Kick-off: 1U rack power strip with switch and surge protection

Installers of small network racks in France, Belgium and Poland have to mix equipment with wall plugs and equipment with IEC leads. They want one strip for both: four type E sockets (CEE 7/5) and four C13 outlets, fed by a 2 m cord with a CEE 7/7 plug.

Interfaces
- 19-inch rack, one unit: 482.6 mm over the ears, M6 screws 465.1 mm apart, 44.45 mm high. Behind the ears, all within 450 mm.

Targets
- Depth at most 55 mm without plugs; mass at most 1 kg with cord.
- 16 A in all at 230 V, 10 A per C13 outlet, in rack air of 40 °C without a fan.
- Angled plugs fit all four type E sockets at once.
- One lit switch cuts both poles and can't be knocked by accident.
- With no plug in, a 1 mm wire pushed into a type E socket reaches no live part.
- Plugs pull out with at most 54 N (type E) and 10 to 50 N (C13). A plug may be pushed with 100 N and the cord tugged with 60 N.
- Surges stay below the 2.5 kV that the equipment withstands. A lamp shows that protection works, and a worn-out protector disconnects itself.
- Earth path at most 0.1 ohm, from the plug to any earth contact or the housing.
- Live parts are proved against earth at 1,500 V in production.
- Other mixes of outlets must follow later without a new housing.

Volume and cost: 50,000 a year, factory cost at most EUR 16.

Our shop has injection moulding, presses, sheet-metal work, machining, soldering, cable assembly and electrical test. Regular suppliers do die casting, extrusion, turned and headed parts, springs, rubber, circuit boards, plating, painting and printing.

## Design

**What one rack unit leaves**

Height is the tightest limit. A type E well is 38 mm across. Add 0.75 mm of plastic above and below it, 0.15 mm of play, 1.1 mm of lip to hold it and a 1 mm housing wall on each side, and the sum is 44 mm. The unit is 44.45 mm, and the extrusion's tolerance takes about 0.3 mm of the rest. Walls of 1.2 mm would leave it only 0.05 mm. So nothing else can go above or below the sockets. Everything must stack behind them.

Depth follows from the plug. Its 19 mm pins start at the bottom of a 15 mm well, so they end 34 mm behind the face. Contacts, wiring and the rear wall have to fit around and behind that.

**A channel with slide-in modules**

One long moulded front would need a new large tool for every outlet mix. I choose separate modules that slide into a channel from its end and sit between front lips and internal rails. Their widths add up to the body's 428 mm: two end caps of 14, switch 29, surge module 47, four sockets of 42.5, a blank of 22 and four C13 frames of 33.

The channel could be folded from 1 mm steel. That is about 134 x 428 mm of sheet, or 450 g, and rails and screw points would still have to be added. An extruded 6063 aluminium channel has rails and screw ports in its section and weighs about 177 mm² x 428 mm x 2.7 g/cm³ = 205 g. The extra 245 g of steel would take a strip of nearly 0.9 kg past 1 kg. Aluminium wins.

The lips overlap each module's shoulders by 0.95 mm a side. The modules also hook over a 1.2 mm rib on each rail, so the channel's legs can't spread and let them go. Behind each seam a module reaches 0.6 mm under its neighbour. That equals the slack of the whole row, 12 x 0.05 mm, so at nominal sizes no gap opens onto live parts. The tolerances of the 13 pieces and the body, and the plastic's growth in heat, are still to be worked out, and may change lap and slack.

**Why the sockets are turned 45 degrees**

An angled plug's cord leaves square to the line of its pins. With the pins one above the other, the cord runs into the next plug. With the pins level, the cords clear, but both contacts lie at mid-height and have to be led past the earth conductor.

At 45 degrees both problems go. The neighbour's centre lies 42.5 x sin 45° = 30 mm from the cord's line. Subtract 18.4 mm of plug radius and 8 mm of cord leg, and 3.6 mm stays clear. The pins now lie 6.7 mm above and below the middle, almost level with the C13 blades at 7 mm. Three straight conductors can serve all eight outlets.

**Three bars in place of a wire harness**

Linking eight outlets by wire takes 21 links with 42 ends. Three copper bars take 24 solder joints, one at each contact, and no links between outlets. That serves the cost target. The bars are 2.5 mm wire, 4.9 mm² in section, so 16 A gives 3.3 A/mm². They lie 7 mm apart in open slots in the contacts' tails. A bar stays 7 - 1.25 - 2.5 = 3.25 mm from the next pole's tail.

The tails end only 2 mm from the rear wall. A folded 0.5 mm polycarbonate film lines the rear half of the channel.

**Type E sockets: shutter and grip**

Two pins together push a red nylon shutter aside on 48 degree ramps, against a small spring. One probe alone tips the shutter on its narrow keel, and its wing catches on a step. Walls from the shutter plate up to the well's floor stop a wire from slipping past the nose.

Each pin is held by a hairpin clip. A leaf presses with an estimated 19 N on a 4.8 mm pin. At an 11 mm lever that bends the 6.6 x 0.6 mm root to about 530 MPa, so the clip is spring-hard phosphor bronze. The C13 forks run at about half that stress and can be brass.

The socket back is glass-filled PBT, because the bars are soldered close behind it. The socket's front and shutter plate are polycarbonate. All are flame class V-0.

**Surge module**

One varistor lies between line and neutral. Two more lead from them to a gas discharge tube, and only the tube connects to earth, so ageing discs leak nothing into the housing. Thermal fuses bedded between the discs disconnect a hot one, and a ceramic fuse breaks a shorted one. The lamp is fed behind the fuses, so it goes out when protection is lost. The model has the board, lamp and bedding, but not yet the varistors, tube and fuses.

**Earth, cord and ears**

The cord's earth core goes to an M4 stud in the rear wall, under its own nut, and a second lug leads on to the middle bar. This core is the longest, so it parts last. The surge board's earth wire has a third lug, under the second nut. Soldered to the bar, it would keep the 1,500 V test out of the body, because the gas tube would fire. Washers, lugs and nuts stack to 2 x 0.5 + 3 x 1.6 + 2 x 3.2 = 12.2 mm, on 13.8 mm of stud. Toothed washers and thread-forming screws bond the ears to the body.

The ears are 1.5 mm steel. Suppose one ear takes the whole 100 N push. The lever to the post's edge is about 10 mm, and the three slots leave 22.65 mm of width, so the stress is about 120 MPa. DC01 yields at 140 MPa or more. Both ears are the same part with the same cord hole, and the end cap shuts the unused one.

**Processes at 50,000 a year**

- The body is extruded, sawn, drilled and anodised. This asks for even walls and open screw ports. Under the shallow grooves 0.8 mm of wall is left.
- Plastic parts are injection moulded with draft. Most need only a two-plate mould; the C13 outlet needs two slides for its barbs.
- Clips, forks, straps and ears come from progressive dies. Earth pins are cold headed and nickel plated.
- Bars are straightened and cut, with one end pressed flat and pierced for the wires.
- Shutter springs are coiled. The liner is die-cut and folded hot.

The lit two-pole switch, cord with plug, cord bush, screws, stud, nuts, washers, lugs and the board's components are bought. The switch has a 4 mm guard, and its rocker stays about 0.6 mm below the rim.

**Order of assembly**

1. Rivet the earth pins to their straps. Stack each socket face up and screw it together.
2. Drop the forks into the C13 outlets, weld on the covers and snap the outlets into their frames.
3. Fit the switch and the surge board to their modules.
4. Lay the sockets, blank and outlets in a row, lay in the bars and solder them. Lead the cord through its ear and inlet cap, then wire up.
5. Slide liner and modules into the body. Fasten the cord's earth lug and lay the bar's lug on its nut. Hold the surge board's lug clear, outside the open end, and test both poles at 1,500 V against the body and the earth contacts, with the switch on.
6. Only then add the surge board's lug and the second nut, then caps, ears and cord bush.
7. Test earth continuity, polarity, both lamps, and insulation at 500 V DC.

**Check against the brief**

- Rack width: met, 482.6 mm. Screws: met, as the slots take M6 from 446 to 468 mm apart, and 465.1 mm is asked. Rigid parts behind the ears span about 438 mm of the 450.
- Cord within 450 mm: missed. It leaves sideways with 5 mm between bush and limit, and an 8 mm cord can't turn there. The rack needs free space behind the post's flange. The cord must leave through the rear wall, where the bush makes the depth 49 + 4.5 = 53.5 mm, plus the cord's bend. The ears' cord holes must then go, as the one at the inlet would lie open to the wiring. Behind the switch's tabs 17.8 mm are free, and the bush's tail takes 9.6 mm of them. How the cores turn in the 8.2 mm left is to be worked out, with the openings in wall and liner.
- Height: met, 44.0 mm nominal. The 44.45 - 44.0 = 0.45 mm left covers the usual extrusion tolerance of about 0.3 mm and the coating.
- Depth: met, 49 mm over the switch guard. With the bush at the rear only the rigid parts stay within 55 mm; the cord passes it, as it can't bend in the 55 - 53.5 = 1.5 mm left. Whether the limit includes the cord is to be asked of the buyer; if it does, the exit must change again.
- Mass: met by estimate, under 0.9 kg; to be weighed.
- 16 A at 40 °C: to be tested. The bars carry 4.4 A/mm² at the surge wire's hole. An estimated 3 W of loss through the rear wall alone (0.019 m² at 8 W/m²K) gives about 20 K.
- Angled plugs: met, 3.6 mm clear. Their cords hang across the unit below.
- Switch: met for two poles and light; the guard is to be tested against knocks.
- 1 mm wire: to be tested.
- Withdrawal: to be tested. C13 is estimated at 15 to 40 N.
- 100 N push and 60 N tug: to be tested; the ear's margin is small.
- Surge level: to be tested, estimated at 1.2 kV between poles and 1.4 kV to earth. Lamp and self-disconnection: provided for, to be tested.
- Earth path: to be tested. The cord accounts for 0.0175 x 2 / 1.5 = 0.023 ohm and a bar for about 0.001.
- 1,500 V: provided for, to be tested on each strip in its body, before the surge board's lug goes on the stud. The finished strip sees only 500 V DC.
- Other mixes: met for the housing. The row must still add up to 428 mm, so a new mix needs a blank of another width.
- Cost: not costed; to be worked out against the EUR 16, with the overload release. Straight bars, one ear for both ends and simple moulds serve it.

Two risks stay open. The strip has no overload breaker, so it relies on a 16 A breaker in the building, which doesn't hold a C13 outlet to 10 A. And the outlets stay live after surge protection has failed, with only the dark lamp as a warning. The buyer has yet to say whether that is enough, or the surge module must cut them off too.

French and Belgian sockets often have 20 A breakers, so the switch must have a 16 A overload release. Its room, heat and cost are to be worked out, and that it doesn't trip at 16 A in rack air of 40 °C is to be tested. Each C13 outlet has 10 A cut into its nose, between the slots, as nothing in the strip holds it to that; a lead from a wall socket to a C13 connector has no fuse either. That doesn't settle the matter: whether each outlet needs a 10 A breaker of its own must be decided before release.

**Not yet safe or fit for the rack**

The model below still lacks the overload protection, the rear cord exit and the surge board's varistors, tube and fuses. All three hold up its release, the first for safety. Its ears still have their cord holes.

design.py (build123d, millimetres) builds the pieces and their assembly, and ends with product, the parts list, where each made piece names the folder of its shop programs. Its other words: bodies: what moves as one, the first standing still; joins: how the copies of a body hold; joints: a tree, each at 0 in the pose drawn; holds_by: the pair that keeps a setting, or hand, or load; stops: copies that meet at the end of a range; springs: their two ends; cables: drawn only; order: each copy with the way it comes from, and how far; show: about six seconds of the product at work; stands: false if it is held, hung or bolted down; mounted: what a wall, door or bench holds; in_place: wound, tied or threaded where it sits; carries: the load of its use; yearly: how many are made in a year; spec: the ratings, loads, sizes and flows of such a product; tools: tool points with their payload. Part 1 of 2:

FILE: design.py
"""1U rack power strip: lit switch, surge module, four type E sockets and four C13 outlets."""
from math import cos, pi, radians, sin, tan

from build123d import *


# Body: an extruded channel. Its section, the caps and the ears have x to the rear, y up and z along the strip.
LENGTH, HEIGHT, DEPTH = 428, 44, 45
BODY_WALL, SIDE_WALL = 1.2, 1  # at the rear, and above and below, where the rack unit leaves less
OPENING, LIP_T = 39.8, 1.2  # between the front lips, which leave enough plastic beside the wells
GROOVES, GROOVE_FIRST, GROOVE_PITCH, GROOVE_W, GROOVE_DEEP = 6, 7.5, 1.4, 0.7, 0.2
PORT_Y, PORT_D, PORT_R, PORT_SLIT = 18.6, 2.3, 2.4, 1.3  # screw ports, whose fronts are the modules' rails
INSIDE, REAR, RAIL = HEIGHT - 2 * SIDE_WALL, DEPTH - BODY_WALL, DEPTH / 2 - PORT_R
RAIL_Y, RAIL_RIB = PORT_Y - PORT_R, 1.2  # the modules hook over a rib on each rail, so that the legs can't spread
STUD_X, STUD_D, STUD_L = 8 - LENGTH / 2, 4, 15  # earth stud, clinched in the rear wall
LINER_T, LINER_R, LINER_W, LINER_H, LINER_L, LINER_NOTCH = 0.5, 1, 41.7, 18.6, LENGTH - 5, (21, 24)  # insulates the rear half

# Ears: 19-inch rack, 1U, M6 screws 465.1 apart
RACK_W, EAR_H, EAR_T, EAR_R, EAR_CORNER = 482.6, 43.65, 1.5, 1, 1
SLOT_L, SLOT_W, SLOT_PITCH, SLOT_SPAN = 18, 7, 15.875, 457
EAR_HOLE, END_WASHER_T = 3.2, 0.4  # toothed washers on bare metal, and screws that cut into the body, earth the ear
BUSH_HOLE, BUSH_FLATS = 14, 12.6  # both ears are alike, and the end cap shuts the far one's hole

# Modules: the face lies on z = 0, y is up, and all that is inside lies below z = 0.
CAP_W, SWITCH_W, SURGE_W, SOCKET_W, BLANK_W, FRAME_W, WAYS = 14, 29, 47, 42.5, 22, 33, 4
SEAM, EDGE = 0.05, 0.3
LAP = 0.6  # behind each seam a module reaches under its right neighbour, by the slack of the whole row
FACE_T, WALL, DRAFT, PLAY, BLEND = 2, 1.7, 0.5, 0.15, 0.5
FACE_H, BOX_H, SHOULDER, SKIRT = OPENING - 2 * PLAY, INSIDE - 2 * PLAY, LIP_T + PLAY, RAIL - PLAY
HOOK_Y, HOOK_W = RAIL_Y + RAIL_RIB + PLAY, 13
GATE_OFF, GATE_RELIEF = 4.5, (5, 0.3)  # room for the gate's scar
BOSS_D, PILOT, SCREW_HOLE = 4.6, 1.85, 2.5  # for 2.2 tapping screws
SWITCH_X = CAP_W + SWITCH_W / 2 - LENGTH / 2
SURGE_X = SWITCH_X + (SWITCH_W + SURGE_W) / 2
SOCKET_XS = [SURGE_X + SURGE_W / 2 + (i + 0.5) * SOCKET_W for i in range(WAYS)]
BLANK_X = SOCKET_XS[-1] + (SOCKET_W + BLANK_W) / 2
OUTLET_XS = [BLANK_X + BLANK_W / 2 + (i + 0.5) * FRAME_W for i in range(WAYS)]

# Bus bars: neutral above, earth in the middle, line below
BUS_D, BUS_PITCH, BUS_Z, BUS_START, BUS_L = 2.5, 7, -39.6, -136, 330
BUS_FLAT, FEED_HOLE, SURGE_HOLE = 11, (1.8, 2.8), (1.3, 8.3)  # wires are hooked through a flat end; each hole's size and place
TAIL_W, TAIL_SLOT, PRONG = 5, 2.6, 2.2  # each contact's tail has an open slot, in which its bar is laid and soldered
COMB, COMB_X = (1.6, 22), -17  # on each socket back, keeps the bars apart

# Type E socket: CEE 7/5, for pins of 4.8, 19 apart. In TURNED, x runs through both holes and y through the earth pin.
WELL_D, WELL_DEEP, TURN = 38, 15, -45
WELL_WALL, RIM_DEEP = 1.5, 3.2
PINS_APART, PIN_HOLE, EARTH_OFF, EARTH_D, EARTH_H = 19, 5.5, 10, 4.8, 14
TURNED = Rot(0, 0, TURN)
FLOOR_Z = -WELL_DEEP - WELL_WALL
EARTH_AT, LINE_AT = (TURNED * Pos(0, EARTH_OFF)).position, (TURNED * Pos(PINS_APART / 2, 0)).position
COLLAR_D, COLLAR_T, RIVET_D, RIVET_HEAD = 7, 2, 2.5, (4, 1)
STRAP_T, STRAP_W, STRAP_X, STRAP_Z = 0.8, 7.6, 16, FLOOR_Z - COLLAR_T
DECK_Z, DECK_T, BACK_T, DECK, RIB, BOSS_OFF = -26, 1.8, 1.6, (38, 31.4), 1.3, 17  # shutter plate and socket back
BACK_Z, PEG_D, PEGS_AT = DECK_Z - DECK_T, 2.4, [(15.5, -12), (-15.5, 12)]
SCREWS_AT = [TURNED * Pos(0, side * BOSS_OFF) for side in (1, -1)]

# Shutter, in TURNED, with heights from its plate. Its ramps span the pin holes and end at a wall
SHUTTER_W, SHUTTER_NOSE, SHUTTER_HEEL, SHUTTER_TRAVEL = 26, 2.8, -3.6, 5.8
KEEL_W, KEEL_H, KEEL_NOSE, KEEL_HEEL, WING_T, HUB_W, HUB_H = 3, 1.25, 5.5, -6.7, 2, 6.6, 8.9
RAMP, RAMP_W, RAMP_FOOT, NOSE_BEVEL = 48, 3.2, 0.85, (0.3, 0.5)  # the bevel rides over the step of a sleeved pin
GUIDE_PLAY, GUIDE_H, STEP_X, STEP_W, STEP_H, STEP_GAP = 0.1, 1, 12.8, 3, 0.55, 0.3
SPRING_D, SPRING_WIRE, SPRING_L, SPRING_FREE, SPRING_Y, SPRING_Z = 3.5, 0.3, 12.5, 16, -0.8, 4.3

# Socket clip: a hairpin whose leaves lie along the pin, from 13 below the well's floor. A pin of 4 or 4.8 spreads them from 2.7
CLIP_T, CLIP_R, CLIP_H, CLIP_SPAN, CLIP_REACH, CLIP_LEAF, CLIP_LEAN, CLIP_NECK, CLIP_Z = 0.6, 1.2, 6.6, 7.8, 11, 15.2, 10, 3.6, -34.6
LIP_AT, LIP_W, LIP_RISE, LIP_L, LIP_FLARE, WINDOW = 11.2, 3.6, 0.65, 1.45, 40, (5.6, 8.2, 1)  # its lips stand in windows of the plate
CLIP_PLAY, POCKET_FLOOR, CENTRING = 0.2, 1.4, (3, 1)  # a rib, so far from the pin and so thick, centres the leaves' tips
CLIPS_AT = [Rot(0, 0, turn) * Location(LINE_AT, (0, 0, 180)) for turn in (180, 0)]  # neutral and line, their tails inward

# Outlet fork: a U whose leaves lean in to a throat and flare out. A blade of 2 spreads them from 1.1
FORK_T, FORK_R, FORK_W, FORK_SPAN, FORK_LEAF, FORK_LEAN, FORK_LIP, FORK_FLARE = 0.8, 0.7, 6.5, 5.4, 13, 6, 1.5, 30
FORK_NECK, FORK_LUG = 2.1, 1.2  # its base reaches past both ends of the pocket, and lies between outlet and cover
FORK_TAIL = FORK_W / 2 + FORK_LUG + FORK_R + FORK_T / 2

# C13 outlet: IEC 60320 sheet F, for blades of 4 x 2, 14 apart, earth 4 off
FLANGE, FLANGE_T = (29.5, 37), 1.2
NOSE, NOSE_H, MOAT = (15.8, 23, 4.5, 2.5), 18, (23.3, 31.3, 6.3, 3)  # width, height, bevel, corner radius
BLADE_SLOT, BLADE_OFF, MOUTH = (4.6, 2.4), 4, 0.6
NOSE_T, OUTLET_WALL = 1.5, 1.4
RATING, RATING_DEEP = ("10 A", 4), 0.2
OUTLET_Z = FLANGE_T - NOSE_H - WELL_WALL
FORK_Z = OUTLET_Z - FORK_T
FORKS_AT = [Location((-BLADE_OFF / 2, side * BUS_PITCH), (0, 0, 180)) for side in (1, -1)] + [Pos(BLADE_OFF / 2, 0)]
SNAP, SNAP_W, SNAP_L, SNAP_GAP = 0.6, 8, 4, 0.1
POCKET, TROUGH_L, BARRIER_H, COVER_T = (FORK_W + 0.7, FORK_SPAN + 0.4), 17.4, 3, 1.5
COVER = (TROUGH_L + 2 * RIB, 2 * BUS_PITCH + POCKET[1] + 2 * RIB, 1)

# Surge module, with fuses of its own. Cord, switch and bars are rated for 16 A. A 16 A breaker in the building protects them,
# but a 20 A one doesn't, and the switch still lacks its overload release.
LED_Y, LED_D, LED_Z = 11.8, 5, -6.6
BOARD, BOARD_T, BOARD_Z, BOARD_SCREWS = (41, 36), 1.6, -8.5, [(-11.5, 10.8), (17, -13.5)]
PILOT_DEEP = 7
ROW_Y, ROW_PITCH, DISC_T, FUSE, BEDDING = 0, 5, 6, (3.4, 8.3, 11), (11, 13)  # varistors and thermal fuses stand in turn
WIRE_PADS = {"L": (17.5, -16), "N": (5, 7.5), "PE": (-17, 9.3)}
LEAD_D, LEAD_HOLE, LEAD_PITCH, WIRE_HOLE = 0.6, 0.9, 2.54, 1.6

# Bought: rocker switch, cord bush, earth lugs and plug
SWITCH_CUT, GUARD, GUARD_H, GUARD_WALL, ROCKER, PIVOT, TILT = (22.2, 30.2), (25, 34.6), 4, 1.3, (16.5, 22.5), -2, 8
SWITCH_DEEP, TAB, TAB_X, TAB_Y = 17, (6.3, 0.8, 9), 5.5, 10
CORD_D, CORE_D, BUSH_HEAD, BUSH_TAIL = 8, 2.8, (17, 15, 4.5), 10.8
WASHER_T, NUT_T, LUG_T, LUG_L, LUG_TUBE, LUG_BORE, LUG_TURN = 0.5, 3.2, 1.6, 14, 3.5, 1.9, 30  # lugs for cores of 1.5 mm2
PLUG_D, PLUG_NOSE, PLUG_H, PLUG_PIN_L, PLUG_AXIS, PLUG_NECK, PLUG_END = 36.8, 17.5, 30, 19, 23, 34, 60  # CEE 7/7

UP, DOWN = (Align.CENTER, Align.CENTER, Align.MIN), (Align.CENTER, Align.CENTER, Align.MAX)


def rounded(corners):
    """A face from its corners: (x, y) or (x, y, radius)."""
    with BuildSketch(mode=Mode.PRIVATE) as face:
        with BuildLine():
            FilletPolyline([c[:2] for c in corners], radius=[c[2] if c[2:] else 0 for c in corners], close=True)
        make_face()
    return face.sketch


def mirrored(half):
    """The corners of an outline that is symmetric about the x axis, from those above it."""
    return [(x, -y, *r) for x, y, *r in reversed(half)] + half


def drafted(amount, angle=DRAFT, mode=Mode.ADD):
    """Extrudes the last sketch along z, its sides leaning in by the mould's draft."""
    for prism in extrude(amount=amount, mode=Mode.PRIVATE).solids():
        base = prism.faces().sort_by(Axis.Z)[0 if amount > 0 else -1]
        sides = [face for face in prism.faces() if abs(face.normal_at().Z) < 0.5]
        add(prism.draft(sides, Plane(base.center(), z_dir=(0, 0, amount)), angle), mode=mode)


def cord_hole():
    with BuildSketch(mode=Mode.PRIVATE) as hole:
        Circle(BUSH_HOLE / 2)
        Rectangle(BUSH_HOLE, BUSH_FLATS, mode=Mode.INTERSECT)
    return hole.sketch


def body_section():
    top, inner, port = HEIGHT / 2, INSIDE / 2, DEPTH / 2
    with BuildSketch() as section:
        add(rounded(mirrored([
            (DEPTH, top, 1), (0, top, 0.8), (0, OPENING / 2, 0.3), (LIP_T, OPENING / 2, 0.2), (LIP_T, inner),
            (RAIL, inner), (RAIL, RAIL_Y + RAIL_RIB), (RAIL - RAIL_RIB, RAIL_Y + RAIL_RIB, 0.2), (RAIL - RAIL_RIB, RAIL_Y, 0.4),
            (port + PORT_R, RAIL_Y, 1), (port + PORT_R, inner), (REAR, inner, 0.4)])))
        for side in (1, -1):
            with Locations((port, side * PORT_Y)):
                Circle(PORT_D / 2, mode=Mode.SUBTRACT)
            with Locations((port, side * RAIL_Y)):
                Rectangle(PORT_SLIT, 2 * PORT_R, mode=Mode.SUBTRACT)
            with Locations([(GROOVE_FIRST + i * GROOVE_PITCH, side * top) for i in range(GROOVES)]):
                Rectangle(GROOVE_W, 2 * GROOVE_DEEP, mode=Mode.SUBTRACT)
    return section.sketch


def make_body():
    with BuildPart() as body:
        extrude(body_section(), amount=LENGTH / 2, both=True)
        with Locations(Location((DEPTH, 0, STUD_X), (0, 90, 0))):
            Cylinder(STUD_D / 2, 4 * BODY_WALL, mode=Mode.SUBTRACT)
    return body.part


def make_ear():
    reach = (RACK_W - LENGTH) / 2
    with BuildPart() as ear:
        with BuildSketch(Plane.XZ):
            add(rounded([(0, -reach), (EAR_T, -reach), (EAR_T, -EAR_T, EAR_R), (DEPTH, -EAR_T), (DEPTH, 0), (0, 0, EAR_R + EAR_T)]))
        extrude(amount=EAR_H / 2, both=True)
        fillet(ear.edges().filter_by(Axis.X).group_by(Axis.Z)[0] + ear.edges().filter_by(Axis.Z).group_by(Axis.X)[-1], EAR_CORNER)
        with BuildSketch(Plane.YZ):
            with Locations([(i * SLOT_PITCH, (LENGTH - SLOT_SPAN) / 2) for i in (-1, 0, 1)]):
                SlotOverall(SLOT_L, SLOT_W, rotation=90)
        extrude(amount=EAR_T, mode=Mode.SUBTRACT)
        with BuildSketch(Pos(DEPTH / 2, 0)):
            with Locations((0, PORT_Y), (0, -PORT_Y)):
                Circle(EAR_HOLE / 2)
            add(cord_hole())
        extrude(amount=-EAR_T, mode=Mode.SUBTRACT)
    return ear.part


def cap_body(length):
    top, face, port, behind = BOX_H / 2, FACE_H / 2, RAIL_Y - 0.3, DEPTH - SKIRT + 0.2
    front = [(SKIRT, top), (SHOULDER, top), (SHOULDER, face), (0, face)]
    with BuildPart() as cap:
        with BuildSketch():  # insulates the ear, and is notched for the screw ports
            add(rounded(mirrored([(REAR - 0.6, top, 1), (behind, top), (behind, port),
                                  (SKIRT - RAIL_RIB, port), (SKIRT - RAIL_RIB, HOOK_Y), (SKIRT, HOOK_Y), *front])))
        extrude(amount=FACE_T)
        with BuildSketch(Plane.XY.offset(FACE_T)):
            add(rounded(mirrored([(FACE_T, top - WALL, 1), (SKIRT, top - WALL), *front])))
        drafted(length - FACE_T)
    return cap.part


def make_end_cap():
    end = CAP_W - SEAM / 2
    with BuildPart() as cap:
        add(cap_body(end))
        with Locations((SHOULDER + DEPTH / 2, 0, end)):  # laps over the last frame
            Box(DEPTH, HEIGHT, LAP, align=DOWN, mode=Mode.SUBTRACT)
    return cap.part


def make_inlet_cap():
    end = CAP_W - SEAM / 2 + LAP
    with BuildPart() as cap:
        add(cap_body(end))
        with Locations((0, 0, end)):  # laps under the switch frame
            Box(2 * SHOULDER, HEIGHT, LAP, align=DOWN, mode=Mode.SUBTRACT)
        with Locations((DEPTH / 2, 0)):  # clears the cord's bush
            Cylinder(BUSH_HOLE / 2 + 1, FACE_T, align=UP, mode=Mode.SUBTRACT)
    return cap.part


def module(width, deep=SKIRT):
    """A shallow box whose shoulders lie behind the body's lips and whose skirts stand on its rails, outside their ribs."""
    width -= SEAM
    with BuildPart(mode=Mode.PRIVATE) as box:
        Box(width, FACE_H, SHOULDER, align=DOWN)
        chamfer(box.edges().filter_by(Axis.Y).group_by(Axis.Z)[-1], EDGE)
        with BuildSketch(Pos(LAP, 0, -SHOULDER)):
            RectangleRounded(width, BOX_H, BLEND)
            with Locations((width / 2 - GATE_OFF, BOX_H / 2)):
                Rectangle(GATE_RELIEF[0], 2 * GATE_RELIEF[1], mode=Mode.SUBTRACT)
        drafted(SHOULDER - deep)
        with BuildSketch(Pos(LAP, 0, -FACE_T)):
            RectangleRounded(width - 2 * WALL, BOX_H - 2 * WALL, 0.8)
        drafted(FACE_T - deep, -DRAFT, mode=Mode.SUBTRACT)
        fillet(box.edges().filter_by_position(Axis.Z, -FACE_T - 0.01, -FACE_T + 0.01), BLEND)
        with Locations((LAP, 0, -SKIRT)):
            Box(width, 2 * HOOK_Y, RAIL_RIB, align=UP, mode=Mode.SUBTRACT)
    return box.part


def make_blank():
    return module(BLANK_W)


def make_switch_frame():
    with BuildPart() as frame:
        add(module(SWITCH_W))
        Box(SWITCH_CUT[0], SWITCH_CUT[1] + 0.2, FACE_T, align=DOWN, mode=Mode.SUBTRACT)  # longer in a panel over 1.5 thick
    return frame.part


def make_surge_cover():
    with BuildPart() as cover:
        add(module(SURGE_W))
        with Locations((0, LED_Y)):
            Cylinder(LED_D / 2 + PLAY, FACE_T, align=DOWN, mode=Mode.SUBTRACT)
        with BuildSketch(Plane.XY.offset(-FACE_T)):  # bosses for the board
            with Locations(BOARD_SCREWS):
                Circle(BOSS_D / 2)
        drafted(BOARD_Z + FACE_T)
        fillet(cover.edges().filter_by(lambda e: abs(e.length - pi * BOSS_D) < 0.01), BLEND)
        with BuildSketch(Plane.XY.offset(BOARD_Z + PILOT_DEEP)), Locations(BOARD_SCREWS):
            Circle(PILOT / 2)
        drafted(-PILOT_DEEP, -DRAFT, mode=Mode.SUBTRACT)
    return cover.part


def make_surge_board():
    with BuildPart() as board:
        with BuildSketch():
            Rectangle(*BOARD)
            with Locations([(-x, y) for x, y in BOARD_SCREWS]):
                Circle(SCREW_HOLE / 2, mode=Mode.SUBTRACT)
            with Locations((-LEAD_PITCH / 2, LED_Y), (LEAD_PITCH / 2, LED_Y)):
                Circle(LEAD_HOLE / 2, mode=Mode.SUBTRACT)
            with Locations(*WIRE_PADS.values()):
                Circle(WIRE_HOLE / 2, mode=Mode.SUBTRACT)
        extrude(amount=BOARD_T)
    return board.part


def make_fuse_bedding():
    """Fills the gap between two varistors, and leads their heat to the thermal fuse in it."""
    with BuildPart() as bedding:
        Box(2 * ROW_PITCH - DISC_T, *BEDDING, align=UP)
        Box(*FUSE, align=UP, mode=Mode.SUBTRACT)
    return bedding.part


def make_socket_front():
    ring = WELL_D / 2 + WELL_WALL
    with BuildPart() as front:
        add(module(SOCKET_W, RIM_DEEP))
        with BuildSketch(Plane.XY.offset(-FACE_T)):
            Circle(ring)
        drafted(FACE_T - SKIRT, 2 * DRAFT)
        with BuildSketch():
            Circle(WELL_D / 2)
        drafted(-WELL_DEEP, 1.5 * DRAFT, mode=Mode.SUBTRACT)
        fillet(front.edges().filter_by_position(Axis.Z, -WELL_DEEP - 0.01, -WELL_DEEP + 0.01), BLEND)
        with BuildSketch(Plane.XY.offset(FLOOR_Z)):  # the shutter's room
            Circle(WELL_D / 2 - 0.2)
            Rectangle(WELL_D, 2 * HOOK_Y, mode=Mode.INTERSECT)
        drafted(-SKIRT - FLOOR_Z, -2 * DRAFT, mode=Mode.SUBTRACT)
        with BuildSketch(Plane.XY.offset(-SKIRT)):  # leaves two tongues that hook over the rails' ribs
            Circle(ring)
            Rectangle(HOOK_W, BOX_H, mode=Mode.SUBTRACT)
        extrude(amount=RAIL_RIB, mode=Mode.SUBTRACT)
        with BuildSketch(Plane(TURNED).offset(FLOOR_Z)):  # keeps the spring in the shutter
            with Locations((0, SPRING_Y - SHUTTER_TRAVEL - 0.3)):
                Rectangle(1.1, SPRING_L - SHUTTER_TRAVEL - 1.3, align=(Align.CENTER, Align.MAX))
        drafted(DECK_Z + SPRING_Z + SPRING_D / 2 + 0.3 - FLOOR_Z)
        with BuildSketch(Plane.XY.offset(FLOOR_Z)), Locations(SCREWS_AT):  # screw bosses, which pass through the shutter plate
            Circle(BOSS_D / 2)
            Circle(PILOT / 2 - 0.07, mode=Mode.SUBTRACT)
        drafted(BACK_Z - FLOOR_Z)
        chamfer([end.outer_wire().edge() for end in front.faces().group_by(Axis.Z)[0]], EDGE)
        with BuildSketch(Plane(TURNED).offset(FLOOR_Z)):
            with GridLocations(PINS_APART, 0, 2, 1):
                Circle(PIN_HOLE / 2)
            with Locations((0, EARTH_OFF)):
                Circle(EARTH_D / 2 + 0.1)
        extrude(amount=WELL_WALL, mode=Mode.SUBTRACT)
    return front.part


def deck(z):
    """The outline of shutter plate and socket back, with the slot for the earth strap."""
    with BuildSketch(Plane.XY.offset(z), mode=Mode.PRIVATE) as outline:
        RectangleRounded(*DECK, 3)
        with Locations((STRAP_X, 0)):
            Rectangle(STRAP_T + 0.8, TAIL_W + 0.8, mode=Mode.SUBTRACT)
    return outline.sketch

def make_shutter_plate():
    """Carries the shutter and its spring, and shuts the clips in their pockets."""
    track, stop, seat = KEEL_W / 2 + GUIDE_PLAY, KEEL_HEEL - SHUTTER_TRAVEL, SPRING_Y - SPRING_L
    top = Plane(TURNED).offset(DECK_Z)
    with BuildPart() as plate:
        extrude(deck(BACK_Z), amount=DECK_T)
        with BuildSketch(Plane.XY.offset(BACK_Z)):
            with Locations(CLIPS_AT):
                RectangleRounded(*WINDOW)
            with Locations(SCREWS_AT):
                Circle(BOSS_D / 2)
            with Locations(PEGS_AT):
                Circle(PEG_D / 2 + GUIDE_PLAY)
        extrude(amount=DECK_T, mode=Mode.SUBTRACT)
        with BuildSketch(top):  # guides for the keel
            with Locations((0, (KEEL_NOSE + stop) / 2)), GridLocations(2 * track + RIB, 0, 2, 1):
                Rectangle(RIB, KEEL_NOSE - stop)
        extrude(amount=GUIDE_H)
        with BuildSketch(top):  # steps that catch a tipped shutter
            with Locations((0, SHUTTER_HEEL - STEP_GAP - RIB / 2)), GridLocations(2 * STEP_X, 0, 2, 1):
                Rectangle(STEP_W, RIB)
        extrude(amount=STEP_H)
        with BuildSketch(top):  # walls up to the well's floor: two along the nose, which no wire gets past, and the stop behind the keel
            with Locations((0, SHUTTER_NOSE + RIB / 2)):
                Rectangle(SHUTTER_W + 2 * RIB, RIB)
                Rectangle(2 * track + RIB, RIB, mode=Mode.SUBTRACT)
            with Locations((0, stop)):
                Rectangle(HUB_W, stop - seat + RIB, align=(Align.CENTER, Align.MAX))
        drafted(FLOOR_Z - DECK_Z)
        with BuildSketch(top.offset(SPRING_Z - SPRING_D / 2 - 0.05)):  # the spring's seat
            with Locations((0, seat)):
                Rectangle(SPRING_D + 0.4, RIB, align=(Align.CENTER, Align.MIN))
        drafted(HUB_H, -DRAFT, mode=Mode.SUBTRACT)
        with BuildSketch(Plane.XY.offset(DECK_Z)), Locations(EARTH_AT):  # holds the earth pin against the plug
            Circle(STRAP_W / 2)
            Circle(STRAP_W / 2 - RIB, mode=Mode.SUBTRACT)
        drafted(STRAP_Z - STRAP_T - DECK_Z)
    return plate.part


def clip_pocket():
    """The rooms of both clips in the socket back, at their floor."""
    near, far = CLIP_REACH - CLIP_LEAF - CLIP_PLAY, CLIP_REACH + CLIP_T / 2 + CLIP_PLAY
    with BuildSketch(mode=Mode.PRIVATE) as rooms:
        with Locations(CLIPS_AT), Locations(((near + far) / 2, 0)):
            RectangleRounded(far - near, CLIP_SPAN + CLIP_PLAY, 0.3)
    return rooms.sketch

def make_socket_back():
    under, floor = BACK_Z - BACK_T, CLIP_Z - POCKET_FLOOR
    with BuildPart() as back:
        extrude(deck(under), amount=BACK_T)
        with BuildSketch(Plane.XY.offset(floor)):
            offset(clip_pocket(), RIB)
        drafted(under - floor, -DRAFT)
        with BuildSketch(Pos(COMB_X, 0, under)):
            RectangleRounded(*COMB, BLEND)
        drafted(BUS_Z - PRONG - under)
        roots = back.faces().filter_by(Plane.XY).group_by(Axis.Z)[-2][0].inner_wires().sort_by(SortBy.LENGTH)[1:]
        fillet([edge for root in roots for edge in root.edges()], BLEND)
        with Locations((COMB_X, 0, BUS_Z + BUS_D / 2 + 0.3)), GridLocations(0, BUS_PITCH, 1, 3):
            Box(2 * COMB[0], BUS_D + 0.5, 2 * BUS_D, align=DOWN, mode=Mode.SUBTRACT)
        with BuildSketch(Plane.XY.offset(BACK_Z)), Locations(PEGS_AT):
            Circle(PEG_D / 2)
        drafted(DECK_T - 0.3)
        with BuildSketch(Plane.XY.offset(CLIP_Z)):
            add(clip_pocket())
            with Locations(CLIPS_AT), Locations((-CENTRING[0], 0)):
                Rectangle(CLIP_LEAF - CLIP_REACH, CENTRING[1], align=(Align.MAX, Align.CENTER), mode=Mode.SUBTRACT)
        drafted(BACK_Z - CLIP_Z, -DRAFT, mode=Mode.SUBTRACT)
        with BuildSketch(Plane.XY.offset(CLIP_Z)):  # slots for the tails
            with Locations(CLIPS_AT), Locations((CLIP_REACH, BUS_PITCH + LINE_AT.Y)):
                Rectangle(CLIP_T + 2 * CLIP_PLAY, TAIL_W + 2 * CLIP_PLAY)
        extrude(amount=-POCKET_FLOOR, mode=Mode.SUBTRACT)
        with BuildSketch(Plane.XY.offset(BACK_Z)), Locations(SCREWS_AT):
            Circle(SCREW_HOLE / 2)
        extrude(amount=-BACK_T, mode=Mode.SUBTRACT)
    return back.part


def make_shutter():
    """Two pins drive it toward -y on its keel, at z = 0. One pin alone tips it against a step of the plate."""
    wing, foot, bed = KEEL_H + WING_T, KEEL_H + RAMP_FOOT, SPRING_Z - SPRING_D / 2 - 0.05
    run, ahead = SHUTTER_NOSE + PIN_HOLE / 2, (Align.CENTER, Align.MAX)
    crest = foot + run * tan(radians(RAMP))
    with BuildPart() as shutter:
        with BuildSketch(Pos(0, SHUTTER_NOSE, KEEL_H)):
            RectangleRounded(SHUTTER_W, SHUTTER_NOSE - SHUTTER_HEEL, BLEND, align=ahead)
        extrude(amount=WING_T)
        with BuildSketch(Pos(0, SHUTTER_NOSE, wing)), GridLocations(PINS_APART, 0, 2, 1):
            Rectangle(RAMP_W, SHUTTER_NOSE - SHUTTER_HEEL, align=ahead)
        drafted(crest - wing)
        with BuildSketch(Plane.YZ):  # the ramp for the plug's pins, and the bevel under its nose
            Polygon((SHUTTER_NOSE, foot), (SHUTTER_NOSE, crest), (SHUTTER_NOSE - run, crest), align=None)
            Polygon((SHUTTER_NOSE - NOSE_BEVEL[0], KEEL_H), (SHUTTER_NOSE, KEEL_H), (SHUTTER_NOSE, KEEL_H + NOSE_BEVEL[1]), align=None)
        extrude(amount=SHUTTER_W / 2, both=True, mode=Mode.SUBTRACT)
        with BuildSketch(Pos(0, SHUTTER_NOSE, KEEL_H)):
            Rectangle(HUB_W, SHUTTER_NOSE - KEEL_HEEL, align=ahead)
        drafted(HUB_H - KEEL_H)
        with BuildSketch(Pos(0, KEEL_NOSE)):
            Rectangle(KEEL_W, KEEL_NOSE - KEEL_HEEL, align=ahead)
        extrude(amount=bed)
        with BuildSketch(Plane.XY.offset(bed)):  # the spring's trough, and the wall that it bears on
            Rectangle(SPRING_D + 0.4, SHUTTER_W)
            with Locations((0, SPRING_Y + WALL)):
                Rectangle(HUB_W, WALL, align=ahead, mode=Mode.SUBTRACT)
        drafted(HUB_H, -DRAFT, mode=Mode.SUBTRACT)
    return shutter.part


def make_spring():
    with BuildPart() as spring:
        with BuildSketch():
            Circle(SPRING_D / 2)
            Circle(SPRING_D / 2 - SPRING_WIRE, mode=Mode.SUBTRACT)
        extrude(amount=SPRING_L)
    return spring.part


def pin_profile(tail):
    """The earth pin, from its tip round to the end of its rivet; z = 0 is the front of its collar."""
    r, tip = EARTH_D / 2, EARTH_H + WELL_WALL
    return [(0, tip), (r, tip, 2), (r, 0), (COLLAR_D / 2, 0, 0.3), (COLLAR_D / 2, -COLLAR_T, 0.3), (RIVET_D / 2, -COLLAR_T), *tail]


def make_earth_pin(tail=None):
    grip, (head_d, head_t) = -COLLAR_T - STRAP_T, RIVET_HEAD
    head = [(RIVET_D / 2, grip), (head_d / 2, grip), (head_d / 2, grip - head_t), (0, grip - head_t)]
    with BuildPart() as pin:
        with BuildSketch(Plane.XZ):
            add(rounded(pin_profile(tail or head)))
        revolve(axis=Axis.Z)
    return pin.part


def strap_pad():
    """The corners of the strap's pad round the earth pin, from one edge of its leg to the other."""
    half, edge, root = STRAP_W / 2, TAIL_W / 2, STRAP_X - 2.5 * STRAP_T
    near, far = [(TURNED * Pos(-half, EARTH_OFF + side * half)).position for side in (-1, 1)]
    return [(root, edge, 0.5), (root, far.X + far.Y - root, 1), (far.X, far.Y, 3), (near.X, near.Y, 3), (near.X + near.Y + edge, -edge, 1)]


def prongs(y, top, z=0):
    """The corners (y, z) of a tail, from its shoulders at top round the slot for the bus bar; z is the piece's height in its module."""
    end, bed, out, slot = BUS_Z - PRONG - z, BUS_Z + TAIL_SLOT / 2 - z, TAIL_W / 2, TAIL_SLOT / 2
    half = [(slot, bed, 1.2), (slot, end, 0.7), (out, end, 0.4), (out, top)]
    return [(y - a, *more) for a, *more in reversed(half)] + [(y + a, *more) for a, *more in half]


def make_earth_strap():
    start, knee = STRAP_X - 1.5 * STRAP_T, STRAP_Z - 2 * STRAP_T
    with BuildPart() as strap:
        with BuildSketch(Plane.XY.offset(STRAP_Z)):
            add(rounded([(start, -TAIL_W / 2), (start, TAIL_W / 2), *strap_pad()]))
            with Locations(EARTH_AT):
                Circle(RIVET_D / 2 + 0.05, mode=Mode.SUBTRACT)
        extrude(amount=-STRAP_T)
        with BuildSketch(Plane.XZ):
            with BuildLine():
                CenterArc((start, knee), 1.5 * STRAP_T, 0, 90)
            trace(line_width=STRAP_T)
        extrude(amount=TAIL_W / 2, both=True)
        with BuildSketch(Plane.YZ.offset(STRAP_X)):
            add(rounded(prongs(0, knee)))
        extrude(amount=STRAP_T / 2, both=True)
    return strap.part


def clip_tail():
    return [(-CLIP_NECK / 2, 0), (-CLIP_NECK / 2, -0.6), *prongs(BUS_PITCH + LINE_AT.Y, -1.3, CLIP_Z), (CLIP_NECK / 2, -0.6), (CLIP_NECK / 2, 0)]


def make_socket_clip():
    """The pin lies along z. The leaves stand on z = 0 and pinch along y; their root and the tail are at +x."""
    root, along = Vector(CLIP_REACH, (CLIP_SPAN - CLIP_T) / 2), Vector(-cos(radians(CLIP_LEAN)), -sin(radians(CLIP_LEAN)))
    tip, lip = root + along * CLIP_LEAF, Vector(sin(radians(LIP_FLARE)), cos(radians(LIP_FLARE))) * LIP_L
    with BuildPart() as clip:
        with BuildSketch(Plane(root + along * LIP_AT + (0, 0, CLIP_H), x_dir=(along.Y, -along.X), z_dir=-along)):
            with BuildLine():
                FilletPolyline((0, -1), (0, LIP_RISE), lip + (0, LIP_RISE), radius=CLIP_R + CLIP_T / 2)
            trace(line_width=CLIP_T)
        extrude(amount=LIP_W / 2, both=True)
        mirror(about=Plane.XZ)
        with BuildSketch():
            with BuildLine():
                FilletPolyline(tip, root, (root.X, -root.Y), (tip.X, -tip.Y), radius=CLIP_R + CLIP_T / 2)
            trace(line_width=CLIP_T)
        extrude(amount=CLIP_H)
        with BuildSketch(Plane.YZ.offset(CLIP_REACH)):
            add(rounded(clip_tail()))
        extrude(amount=CLIP_T / 2, both=True)
    return clip.part


def fork_tail():
    return [(-FORK_NECK / 2, -FORK_R), *prongs(0, -FORK_R - 1.5, FORK_Z), (FORK_NECK / 2, -FORK_R)]


def make_outlet_fork():
    """The leaves pinch along y, the base lies on z = 0 and the tail hangs at +x."""
    t, bend = FORK_T, FORK_R + FORK_T / 2
    root = Vector((FORK_SPAN - t) / 2, t / 2)
    throat = root + Vector(-sin(radians(FORK_LEAN)), cos(radians(FORK_LEAN))) * FORK_LEAF
    tip = throat + Vector(sin(radians(FORK_FLARE)), cos(radians(FORK_FLARE))) * FORK_LIP
    with BuildPart() as fork:
        with BuildSketch(Plane.YZ):
            with BuildLine():
                FilletPolyline([(-p.X, p.Y) for p in (tip, throat, root)] + [(p.X, p.Y) for p in (root, throat, tip)], radius=bend)
            trace(line_width=t)
        extrude(amount=FORK_W / 2, both=True)
        with BuildSketch(Plane.XZ):
            with BuildLine():
                FilletPolyline((-FORK_W / 2 - FORK_LUG, t / 2), (FORK_TAIL, t / 2), (FORK_TAIL, -FORK_R - t), radius=bend)
            trace(line_width=t)
        extrude(amount=FORK_NECK / 2, both=True)
        with BuildSketch(Plane.YZ.offset(FORK_TAIL)):
            add(rounded(fork_tail()))
        extrude(amount=t / 2, both=True)
    return fork.part


def keyed(w, h, bevel, r, grow=0):
    """The outline of a C13 face, with its two bevels on the side of the earth contact."""
    w, h, bevel = w / 2 + grow, h / 2 + grow, bevel + 0.6 * grow
    return rounded(mirrored([(w, h - bevel, 2 + grow), (w - bevel, h, 2 + grow), (-w, h, r + grow)]))


def make_outlet_frame():
    with BuildPart() as frame:
        add(module(FRAME_W))
        extrude(keyed(*MOAT, OUTLET_WALL + PLAY), amount=FACE_T, dir=(0, 0, -1), mode=Mode.SUBTRACT)
    return frame.part


def make_c13_outlet():
    side = MOAT[0] / 2 + OUTLET_WALL
    pocket_w, pocket_h = POCKET
    with BuildPart() as outlet:
        with BuildSketch():
            RectangleRounded(*FLANGE, 0.8)
        extrude(amount=FLANGE_T)
        with BuildSketch():
            add(keyed(*MOAT, OUTLET_WALL))
        drafted(OUTLET_Z)
        with BuildSketch(Plane.XY.offset(FLANGE_T)):  # takes the plug's shroud
            add(keyed(*MOAT))
            add(keyed(*NOSE, -NOSE_H * tan(radians(DRAFT))), mode=Mode.SUBTRACT)
        drafted(-NOSE_H, mode=Mode.SUBTRACT)
        chamfer(outlet.faces().group_by(Axis.Z)[-1].sort_by(lambda face: len(face.inner_wires()))[-1].inner_wires()[0].edges(), MOUTH)
        with BuildSketch(Plane.XZ):  # barbs behind the frame
            catch = -FACE_T - SNAP_GAP
            Polygon((side - 0.3, catch), (side - 0.3, catch - SNAP_L), (side + SNAP, catch - 0.5), (side + SNAP, catch), align=None)
            mirror(about=Plane.YZ)
        extrude(amount=SNAP_W / 2, both=True)
        with BuildSketch(Plane.XY.offset(OUTLET_Z)):  # a trough round each fork's base gives 5 mm of creepage between the poles
            RectangleRounded(*COVER)
            with GridLocations(0, BUS_PITCH, 1, 3):
                Rectangle(TROUGH_L, pocket_h, mode=Mode.SUBTRACT)
        extrude(amount=-BARRIER_H)
        with BuildSketch(Plane.XY.offset(OUTLET_Z)):  # pockets for the forks, and the cores beside them
            add(keyed(*NOSE, -WALL))
            with GridLocations(0, BUS_PITCH, 1, 2):
                Rectangle(NOSE[0], BUS_PITCH - pocket_h, mode=Mode.SUBTRACT)
            with Locations(FORKS_AT):
                Rectangle(pocket_w + 2 * RIB, BUS_PITCH, mode=Mode.SUBTRACT)
                with Locations((pocket_w, 0)):
                    Rectangle(pocket_w, BUS_PITCH, mode=Mode.SUBTRACT)
                Rectangle(pocket_w, pocket_h)
        drafted(FLANGE_T - NOSE_T - OUTLET_Z, mode=Mode.SUBTRACT)
        with Locations((0, 0, FLANGE_T)), Locations(FORKS_AT):
            Box(*BLADE_SLOT, NOSE_T, align=DOWN, mode=Mode.SUBTRACT)
        with BuildSketch(Plane.XY.offset(FLANGE_T)), Locations((0, BUS_PITCH / 2)):  # the rating, between the slots
            Text(*RATING, align=(Align.CENTER, Align.CENTER))
        extrude(amount=-RATING_DEEP, mode=Mode.SUBTRACT)
    return outlet.part


def make_outlet_cover():
    """Welded onto the outlet's troughs. Its ribs reach into them and bear the forks against the plug's push."""
    top, far, near = OUTLET_Z - BARRIER_H, GUIDE_PLAY - (TROUGH_L + BLADE_OFF) / 2, FORK_W / 2 + FORK_LUG
    with BuildPart() as cover:
        with BuildSketch(Plane.XY.offset(top)):
            RectangleRounded(*COVER)
            with Locations(FORKS_AT), Locations((FORK_TAIL, 0)):
                Rectangle(FORK_T + 0.4, TAIL_W + 0.4, mode=Mode.SUBTRACT)
        extrude(amount=-COVER_T)
        with BuildSketch(Plane.XY.offset(top)), Locations(FORKS_AT):
            Rectangle(RIB, POCKET[1] - 2 * GUIDE_PLAY)
            with Locations(((far + near) / 2, 0)):
                Rectangle(near - far, RIB)
        drafted(FORK_Z - top, 4 * DRAFT)
    return cover.part


def make_bus_bar():
    """Along z, its flat end at the origin and square to y."""
    r, wide, thick, taper = BUS_D / 2, 1.96 * BUS_D, 0.4 * BUS_D, BUS_FLAT + 1.2 * BUS_D
    with BuildPart() as bar:
        with BuildSketch(Plane.XZ):
            Polygon((0, BUS_FLAT), (thick / 2, BUS_FLAT), (r, taper), (r, BUS_L), (0, BUS_L), align=None)
        revolve(axis=Axis.Z)
        with BuildSketch(Plane.XZ):
            Polygon((0, 0), (wide / 2, 0), (wide / 2, BUS_FLAT), (r - 0.15, taper), (0, taper), align=None)
            mirror(about=Plane.YZ)
        extrude(amount=thick / 2, both=True)
        for d, z in (FEED_HOLE, SURGE_HOLE):
            with Locations(Location((0, 0, z), (90, 0, 0))):
                Hole(d / 2)
    return bar.part


def make_liner():
    """It lies on z = 0, with x along the strip."""
    out, inner = LINER_W / 2, LINER_W / 2 - LINER_T
    with BuildPart() as liner:
        with BuildSketch(Plane.YZ):
            with BuildLine():
                y = (out + inner) / 2
                FilletPolyline((-y, LINER_H), (-y, LINER_T / 2), (y, LINER_T / 2), (y, LINER_H), radius=LINER_R + LINER_T / 2)
            trace(line_width=LINER_T)
        extrude(amount=LINER_L / 2, both=True)
        with Locations((LINER_NOTCH[0] / 2 - LINER_L / 2, 0)):  # clears the earth lugs
            Box(*LINER_NOTCH, LINER_T, align=UP, mode=Mode.SUBTRACT)
    return liner.part


def make_switch_housing():
    end, side = SWITCH_CUT[1] / 2, SWITCH_CUT[0] / 2
    with BuildPart() as housing:
        with BuildSketch():
            RectangleRounded(*GUARD, 0.8)
        extrude(amount=GUARD_H)
        with Locations((0, 0, 0.8)):
            Box(GUARD[0] - 2 * GUARD_WALL, GUARD[1] - 2 * GUARD_WALL, GUARD_H, align=UP, mode=Mode.SUBTRACT)
        Box(2 * side - 0.3, 2 * end - 0.3, SWITCH_DEEP, align=DOWN)
        with BuildSketch(Plane.YZ):  # snap wedges
            Polygon((end - 0.2, -FACE_T), (end - 0.2, -11), (end + 0.6, -FACE_T - 1), (end + 0.6, -FACE_T), align=None)
            mirror(about=Plane.YZ)
        extrude(amount=5, both=True)
        with Locations((0, 0, -6)):
            Box(ROCKER[0] + 0.4, ROCKER[1] + 0.4, 8, align=UP, mode=Mode.SUBTRACT)
        with Locations(Location((0, 0, PIVOT), (0, 90, 0))):
            Cylinder(0.65, ROCKER[0] + 2.1, mode=Mode.SUBTRACT)
        with Locations([(x, y, -SWITCH_DEEP) for x in (-TAB_X, TAB_X) for y in (0, TAB_Y)]):
            Box(*TAB, align=DOWN)
            with Locations(Location((0, 0, -0.6 * TAB[2]), (90, 0, 0))):
                Cylinder(0.9, TAB[1], mode=Mode.SUBTRACT)
    return housing.part


def make_switch_rocker():
    """Level, about its pivot."""
    r = ROCKER[1] / 2
    with BuildPart() as rocker:
        with BuildSketch(Plane.YZ):
            Circle(r)
            Polygon((-r, -2), (r, -2), (r, 4), (0, 3.3), (-r, 4), align=None, mode=Mode.INTERSECT)
        extrude(amount=ROCKER[0] / 2, both=True)
        Cylinder(0.6, ROCKER[0] + 2, rotation=(0, 90, 0))
    return rocker.part


def make_led():
    with BuildPart() as led:
        with BuildSketch(Plane.XZ):
            add(rounded([(0, 0), (2.9, 0), (2.9, 1), (LED_D / 2, 1), (LED_D / 2, 8.6, 2.4), (0, 8.6)]))
        revolve(axis=Axis.Z)
        with GridLocations(LEAD_PITCH, 0, 2, 1):
            Cylinder(LEAD_D / 2, 4, align=DOWN)
    return led.part


def make_cord_bush():
    panel, r = EAR_T + 0.3, BUSH_HOLE / 2  # the ear with its coat
    with BuildPart() as bush:
        with BuildSketch(Plane.XZ):
            Polygon((0, 0), (0, -BUSH_TAIL), (r - 0.9, -BUSH_TAIL), (r + 0.5, -panel), (r - 0.1, -panel), (r - 0.1, 0), align=None)
        revolve(axis=Axis.Z)
        Box(2 * BUSH_HOLE, BUSH_FLATS - 0.2, 2 * BUSH_TAIL, mode=Mode.INTERSECT)
        with BuildSketch():
            Circle(BUSH_HEAD[0] / 2)
            Rectangle(*BUSH_HEAD[:2], mode=Mode.INTERSECT)
        extrude(amount=BUSH_HEAD[2])
        fillet(bush.edges().group_by(Axis.Z)[-1], 0.8)
        Cylinder(CORD_D / 2, 2 * BUSH_TAIL, mode=Mode.SUBTRACT)
        Box(2 * BUSH_HOLE, 0.3, BUSH_TAIL, align=DOWN, mode=Mode.SUBTRACT)  # between its halves
    return bush.part


def screw(d, length, head_d, head_h, point):
    """A pan head with a cross recess."""
    with BuildPart() as part:
        with BuildSketch(Plane.XZ):
            add(rounded([(0, -length), (d / 2 - 0.4 * point, -length), (d / 2, point - length), (d / 2, 0),
                         (head_d / 2, 0), (head_d / 2, head_h, 0.6 * head_h), (0, head_h)]))
        revolve(axis=Axis.Z)
        with Locations((0, 0, head_h)), PolarLocations(0, 2, angular_range=180):
            Box(d, d / 4, 0.6 * head_h, align=DOWN, mode=Mode.SUBTRACT)
    return part.part


def make_end_screw():
    return screw(2.9, 13, 5.5, 2.4, 2.3)


def make_module_screw():
    return screw(2.2, 8, 4.2, 1.8, 1.8)


def make_earth_stud():
    with BuildPart() as stud:
        Cylinder(STUD_D / 2, STUD_L, align=UP)
        chamfer(stud.edges().sort_by(Axis.Z)[-1], 0.45)
    return stud.part


def make_earth_nut():
    with BuildPart() as nut:
        with BuildSketch():
            RegularPolygon(3.5, 6, major_radius=False)
            Circle(2, mode=Mode.SUBTRACT)
        extrude(amount=NUT_T)
    return nut.part


def toothed_washer(bore, d, t):
    with BuildPart() as washer:
        with BuildSketch():
            Circle(d / 2)
            Circle(bore / 2, mode=Mode.SUBTRACT)
            with PolarLocations(d / 2, 11):
                Rectangle(d / 5, t, mode=Mode.SUBTRACT)
        extrude(amount=t)
    return washer.part


def make_toothed_washer():
    return toothed_washer(4.3, 8, WASHER_T)


def make_end_washer():
    return toothed_washer(EAR_HOLE, 6, END_WASHER_T)

def make_earth_lug():
    with BuildPart() as lug:
        with BuildSketch():
            add(rounded(mirrored([(LUG_L - 7, 1.5), (4, 4), (-4, 4, 3.9)])))
            Circle(2.15, mode=Mode.SUBTRACT)
        extrude(amount=LUG_T)
        with Locations(Location((LUG_L, 0, LUG_TUBE / 2), (0, 90, 0))):
            Cylinder(LUG_TUBE / 2, 7.5, align=DOWN)
            Cylinder(LUG_BORE / 2, 7, align=DOWN, mode=Mode.SUBTRACT)
    return lug.part


def make_plug():
    """Its face lies on z = 0, and the cord leaves toward -y."""
    r, axis = PLUG_D / 2, Plane.XZ.shift_origin((0, 0, PLUG_AXIS))
    with BuildPart() as plug:
        with BuildSketch(Plane.XY.offset(PLUG_NOSE)):
            Circle(r - 2)
        with BuildSketch(Pos(0, -4, PLUG_H - 1)):
            RectangleRounded(17, 26, 7)
        loft()
        Cylinder(r, PLUG_NOSE, align=UP)
        with BuildSketch():
            with GridLocations(PLUG_D, 0, 2, 1):
                Rectangle(4, 5.4)  # guide grooves
            with GridLocations(0, PLUG_D, 1, 2):
                Rectangle(6, 6.4)  # channels for the earth strips
            with Locations((0, EARTH_OFF)):
                Circle(EARTH_D / 2 + 0.2)
        extrude(amount=PLUG_NOSE - 1.5, mode=Mode.SUBTRACT)
        for y, size in ((8, (16, 12.5, 5)), (PLUG_NECK, (15, 14, 5)), (PLUG_END, (12, 11.5, 5))):
            with BuildSketch(axis.offset(y)):
                RectangleRounded(*size)
        loft(ruled=True)
        with BuildSketch([axis.offset(PLUG_NECK + 2 + 4.4 * i) for i in range(5)]):  # bend relief
            Rectangle(20, 20)
            Circle(CORD_D / 2 + 0.7, mode=Mode.SUBTRACT)
            Rectangle(2, 20, mode=Mode.SUBTRACT)
        extrude(amount=2, mode=Mode.SUBTRACT)
        with BuildSketch(Plane.XY.offset(PLUG_H - 1)):  # finger grip
            with Locations((0, -9)):
                RectangleRounded(22, 32, 4)
        extrude(amount=3)
    return plug.part


def make_plug_contacts():
    with BuildPart() as contacts:
        with GridLocations(PINS_APART, 0, 2, 1):
            Cylinder(EARTH_D / 2, PLUG_PIN_L, align=DOWN)
        fillet(contacts.edges().group_by(Axis.Z)[0], 1.7)
        with Locations((0, 0, 1)), GridLocations(0, PLUG_D - 5.6, 1, 2):
            Box(5, 0.8, PLUG_NOSE - 2.5, align=UP)
    return contacts.part


FRONT = Location((0, 0, HEIGHT / 2), (90, 0, 0))  # of the modules
SECTION = Pos(0, 0, HEIGHT / 2) * Location(Plane.YZ)  # of the body
ENDS = [SECTION * Rot(turn, 0, 0) * Pos(0, 0, -LENGTH / 2) for turn in (0, 180)]

CORD_IN = ENDS[0] * Location((DEPTH / 2, 0, -EAR_T), (180, 0, 0))
SWITCH, SURGE, STUD = FRONT * Pos(SWITCH_X, 0), FRONT * Pos(SURGE_X, 0), FRONT * Pos(STUD_X, 0, -REAR)
SOCKETS, OUTLETS = [FRONT * Pos(x, 0) for x in SOCKET_XS], [FRONT * Pos(x, 0) for x in OUTLET_XS]
SHUTTERS = [socket * TURNED * Pos(0, 0, DECK_Z) for socket in SOCKETS]
LUGS = [STUD * Location((0, 0, WASHER_T + i * (LUG_T + NUT_T)), (0, 0, turn)) for i, turn in enumerate((-LUG_TURN, LUG_TURN))]
LUGS.append(LUGS[1] * Location((0, 0, LUG_T), (0, 0, 45)))  # the surge board's, fastened after the 1,500 V test
PCB = SURGE * Location((0, 0, BOARD_Z), (0, 180, 0))
PLUG = Location((-345, -45, PLUG_H + 2), (180, 0, 0))
BEHIND = Rot(180, 0, 0)
PORTS = [end * Pos(DEPTH / 2, y, -EAR_T) * BEHIND for end in ENDS for y in (PORT_Y, -PORT_Y)]

if __name__ == "__main__":
    ear, end_screw, module_screw, lug = make_ear(), make_end_screw(), make_module_screw(), make_earth_lug()
    front, plate, back, shutter, spring = make_socket_front(), make_shutter_plate(), make_socket_back(), make_shutter(), make_spring()
    pin, strap, clip, bar = make_earth_pin(), make_earth_strap(), make_socket_clip(), make_bus_bar()
    frame, outlet, fork, cover = make_outlet_frame(), make_c13_outlet(), make_outlet_fork(), make_outlet_cover()
    assembly = Compound(children=[
        SECTION * make_body(),  # Body-1
        FRONT * Pos(0, 0, -REAR) * make_liner(),  # Liner-1
        *[end * ear for end in ENDS],  # Ear
        ENDS[0] * make_inlet_cap(),  # Inlet cap-1
        ENDS[1] * make_end_cap(),  # End cap-1
        *[port * make_end_washer() for port in PORTS],  # End washer
        *[port * Pos(0, 0, END_WASHER_T) * end_screw for port in PORTS],  # End screw
        SWITCH * make_switch_frame(),  # Switch frame-1
        SWITCH * make_switch_housing(),  # Switch housing-1
        SWITCH * Location((0, 0, PIVOT), (-TILT, 0, 0)) * make_switch_rocker(),  # Switch rocker-1
        SURGE * make_surge_cover(),  # Surge cover-1
        PCB * make_surge_board(),  # Surge board-1
        *[PCB * Pos(x, ROW_Y, BOARD_T) * make_fuse_bedding() for x in (-ROW_PITCH, ROW_PITCH)],  # Fuse bedding
        SURGE * Pos(0, LED_Y, LED_Z) * make_led(),  # LED-1
        *[SURGE * Pos(x, y, BOARD_Z - BOARD_T) * BEHIND * module_screw for x, y in BOARD_SCREWS],  # Board screw
        *[at * front for at in SOCKETS],  # Socket front
        *[at * plate for at in SOCKETS],  # Shutter plate
        *[at * back for at in SOCKETS],  # Socket back
        *[at * hole * Pos(0, 0, BACK_Z - BACK_T) * BEHIND * module_screw for at in SOCKETS for hole in SCREWS_AT],  # Socket screw
        *[at * shutter for at in SHUTTERS],  # Shutter
        *[at * Location((0, SPRING_Y, SPRING_Z), (90, 0, 0)) * spring for at in SHUTTERS],  # Shutter spring
        *[at * Pos(EARTH_AT + (0, 0, FLOOR_Z)) * pin for at in SOCKETS],  # Earth pin
        *[at * strap for at in SOCKETS],  # Earth strap
        *[at * pole * Pos(0, 0, CLIP_Z) * clip for at in SOCKETS for pole in CLIPS_AT],  # Socket clip
        FRONT * Pos(BLANK_X, 0) * make_blank(),  # Blank-1
        *[at * frame for at in OUTLETS],  # Outlet frame
        *[at * outlet for at in OUTLETS],  # C13 outlet
        *[at * pole * Pos(0, 0, FORK_Z) * fork for at in OUTLETS for pole in FORKS_AT],  # Outlet fork
        *[at * cover for at in OUTLETS],  # Outlet cover
        *[FRONT * Location((BUS_START, y, BUS_Z), (0, 90, 0)) * bar for y in (BUS_PITCH, -BUS_PITCH, 0)],  # Bus bar
        STUD * Pos(0, 0, -BODY_WALL) * make_earth_stud(),  # Earth stud-1
        *[at * make_toothed_washer() for at in (STUD, LUGS[2] * Pos(0, 0, LUG_T))],  # Toothed washer
        *[at * lug for at in LUGS],  # Earth lug
        *[at * Pos(0, 0, LUG_T + z) * make_earth_nut() for at, z in zip(LUGS[::2], (0, WASHER_T))],  # Earth nut
        CORD_IN * make_cord_bush(),  # Cord bush-1
        PLUG * make_plug(),  # Plug-1
        PLUG * make_plug_contacts(),  # Plug contacts-1
    ])


def spot(place, *point):
    return list((place * Pos(*point)).position)


def heading(place, *way):
    return list((place * Pos(*way)).position - place.position)


def made(material, finish, **more):
    return {"material": material, "finish": finish, **more}


def wire(finish, *through, d=CORE_D):
    return {"d": d, "finish": finish, "through": [["frame", point, way] for point, way in through]}


def hooked(pole, hole, way):
    """A wire's last two places: it comes along beside a bar's flat end, and turns into a hole."""
    y, side = {"L": (-BUS_PITCH, -1), "N": (BUS_PITCH, 1), "PE": (0, 1)}[pole]
    end = Vector(spot(FRONT, BUS_START + hole[1], y, BUS_Z))
    return (list(end - Vector(way) * 2.5 + (0, 0, 2.5 * side)), way), (list(end), [0, 0, -side])


def put(*copies, way=(0, 1, 0), travel=50):
    return {"put": list(copies), "from": list(way), "travel": travel}


def copies(name, count, first=1):
    return [f"{name}-{first + i}" for i in range(count)]


RIGHT, LEFT, BACK, FORTH, RISE, FALL = [1, 0, 0], [-1, 0, 0], [0, 1, 0], [0, -1, 0], [0, 0, 1], [0, 0, -1]
GREY, BROWN, BLUE, GREEN = "#48484a plastic", "brown plastic", "blue plastic", "#8fb020 plastic"
SWITCH_NAME = "lit rocker switch with guard 34.6 x 25, cut-out 30.2 x 22.2, 2-pole, 16 A, 230 V"
PLUG_NAME = "angled mains plug CEE 7/7, 16 A, 2 m cord 3 x 1.5 mm2"
NUMBERS = range(1, WAYS + 1)
ASIDE = heading(SHUTTERS[0], 0, -1, 0)
SHEATH = spot(CORD_IN, 0, 0, -BUSH_TAIL)
TAB_END = -SWITCH_DEEP - TAB[2]
OVER_STUD = [[0, -STUD_L, 0], [-2 * LUG_L, 0, 0]]  # a lug's way, through the open inlet end

MADE = {
    "Body": made("aluminium 6063-T6", "dark grey anodised aluminium"),
    "Liner": made("PC V0", "white plastic", flexible=True),
    "Ear": made("steel DC01", "#48484a paint"),
    "Inlet cap": made("PC V0", GREY),
    "End cap": made("PC V0", GREY),
    "Switch frame": made("PC V0", GREY),
    "Surge cover": made("PC V0", GREY),
    "Surge board": made("FR4", "green plastic"),
    "Socket front": made("PC V0", GREY),
    "Shutter plate": made("PC V0", GREY),
    "Socket back": made("PBT-GF30 V0", "black plastic"),
    "Shutter": made("PA6 V0", "#8c1c20 plastic"),
    "Shutter spring": made("stainless steel 304", "stainless steel"),
    "Earth pin": made("brass C260", "nickel", set=True),
    "Earth strap": made("brass C260", "tin"),
    "Socket clip": made("phosphor bronze", "tin", flexible=True),
    "Blank": made("PC V0", GREY),
    "Outlet frame": made("PC V0", GREY),
    "C13 outlet": made("PA6 V0", GREY),
    "Outlet fork": made("brass C260", "tin", flexible=True),
    "Outlet cover": made("PA6 V0", GREY),
    "Bus bar": made("copper", "copper"),
}

product = {
    "name": "1U rack power strip with surge protection",
    "yearly": 50000,
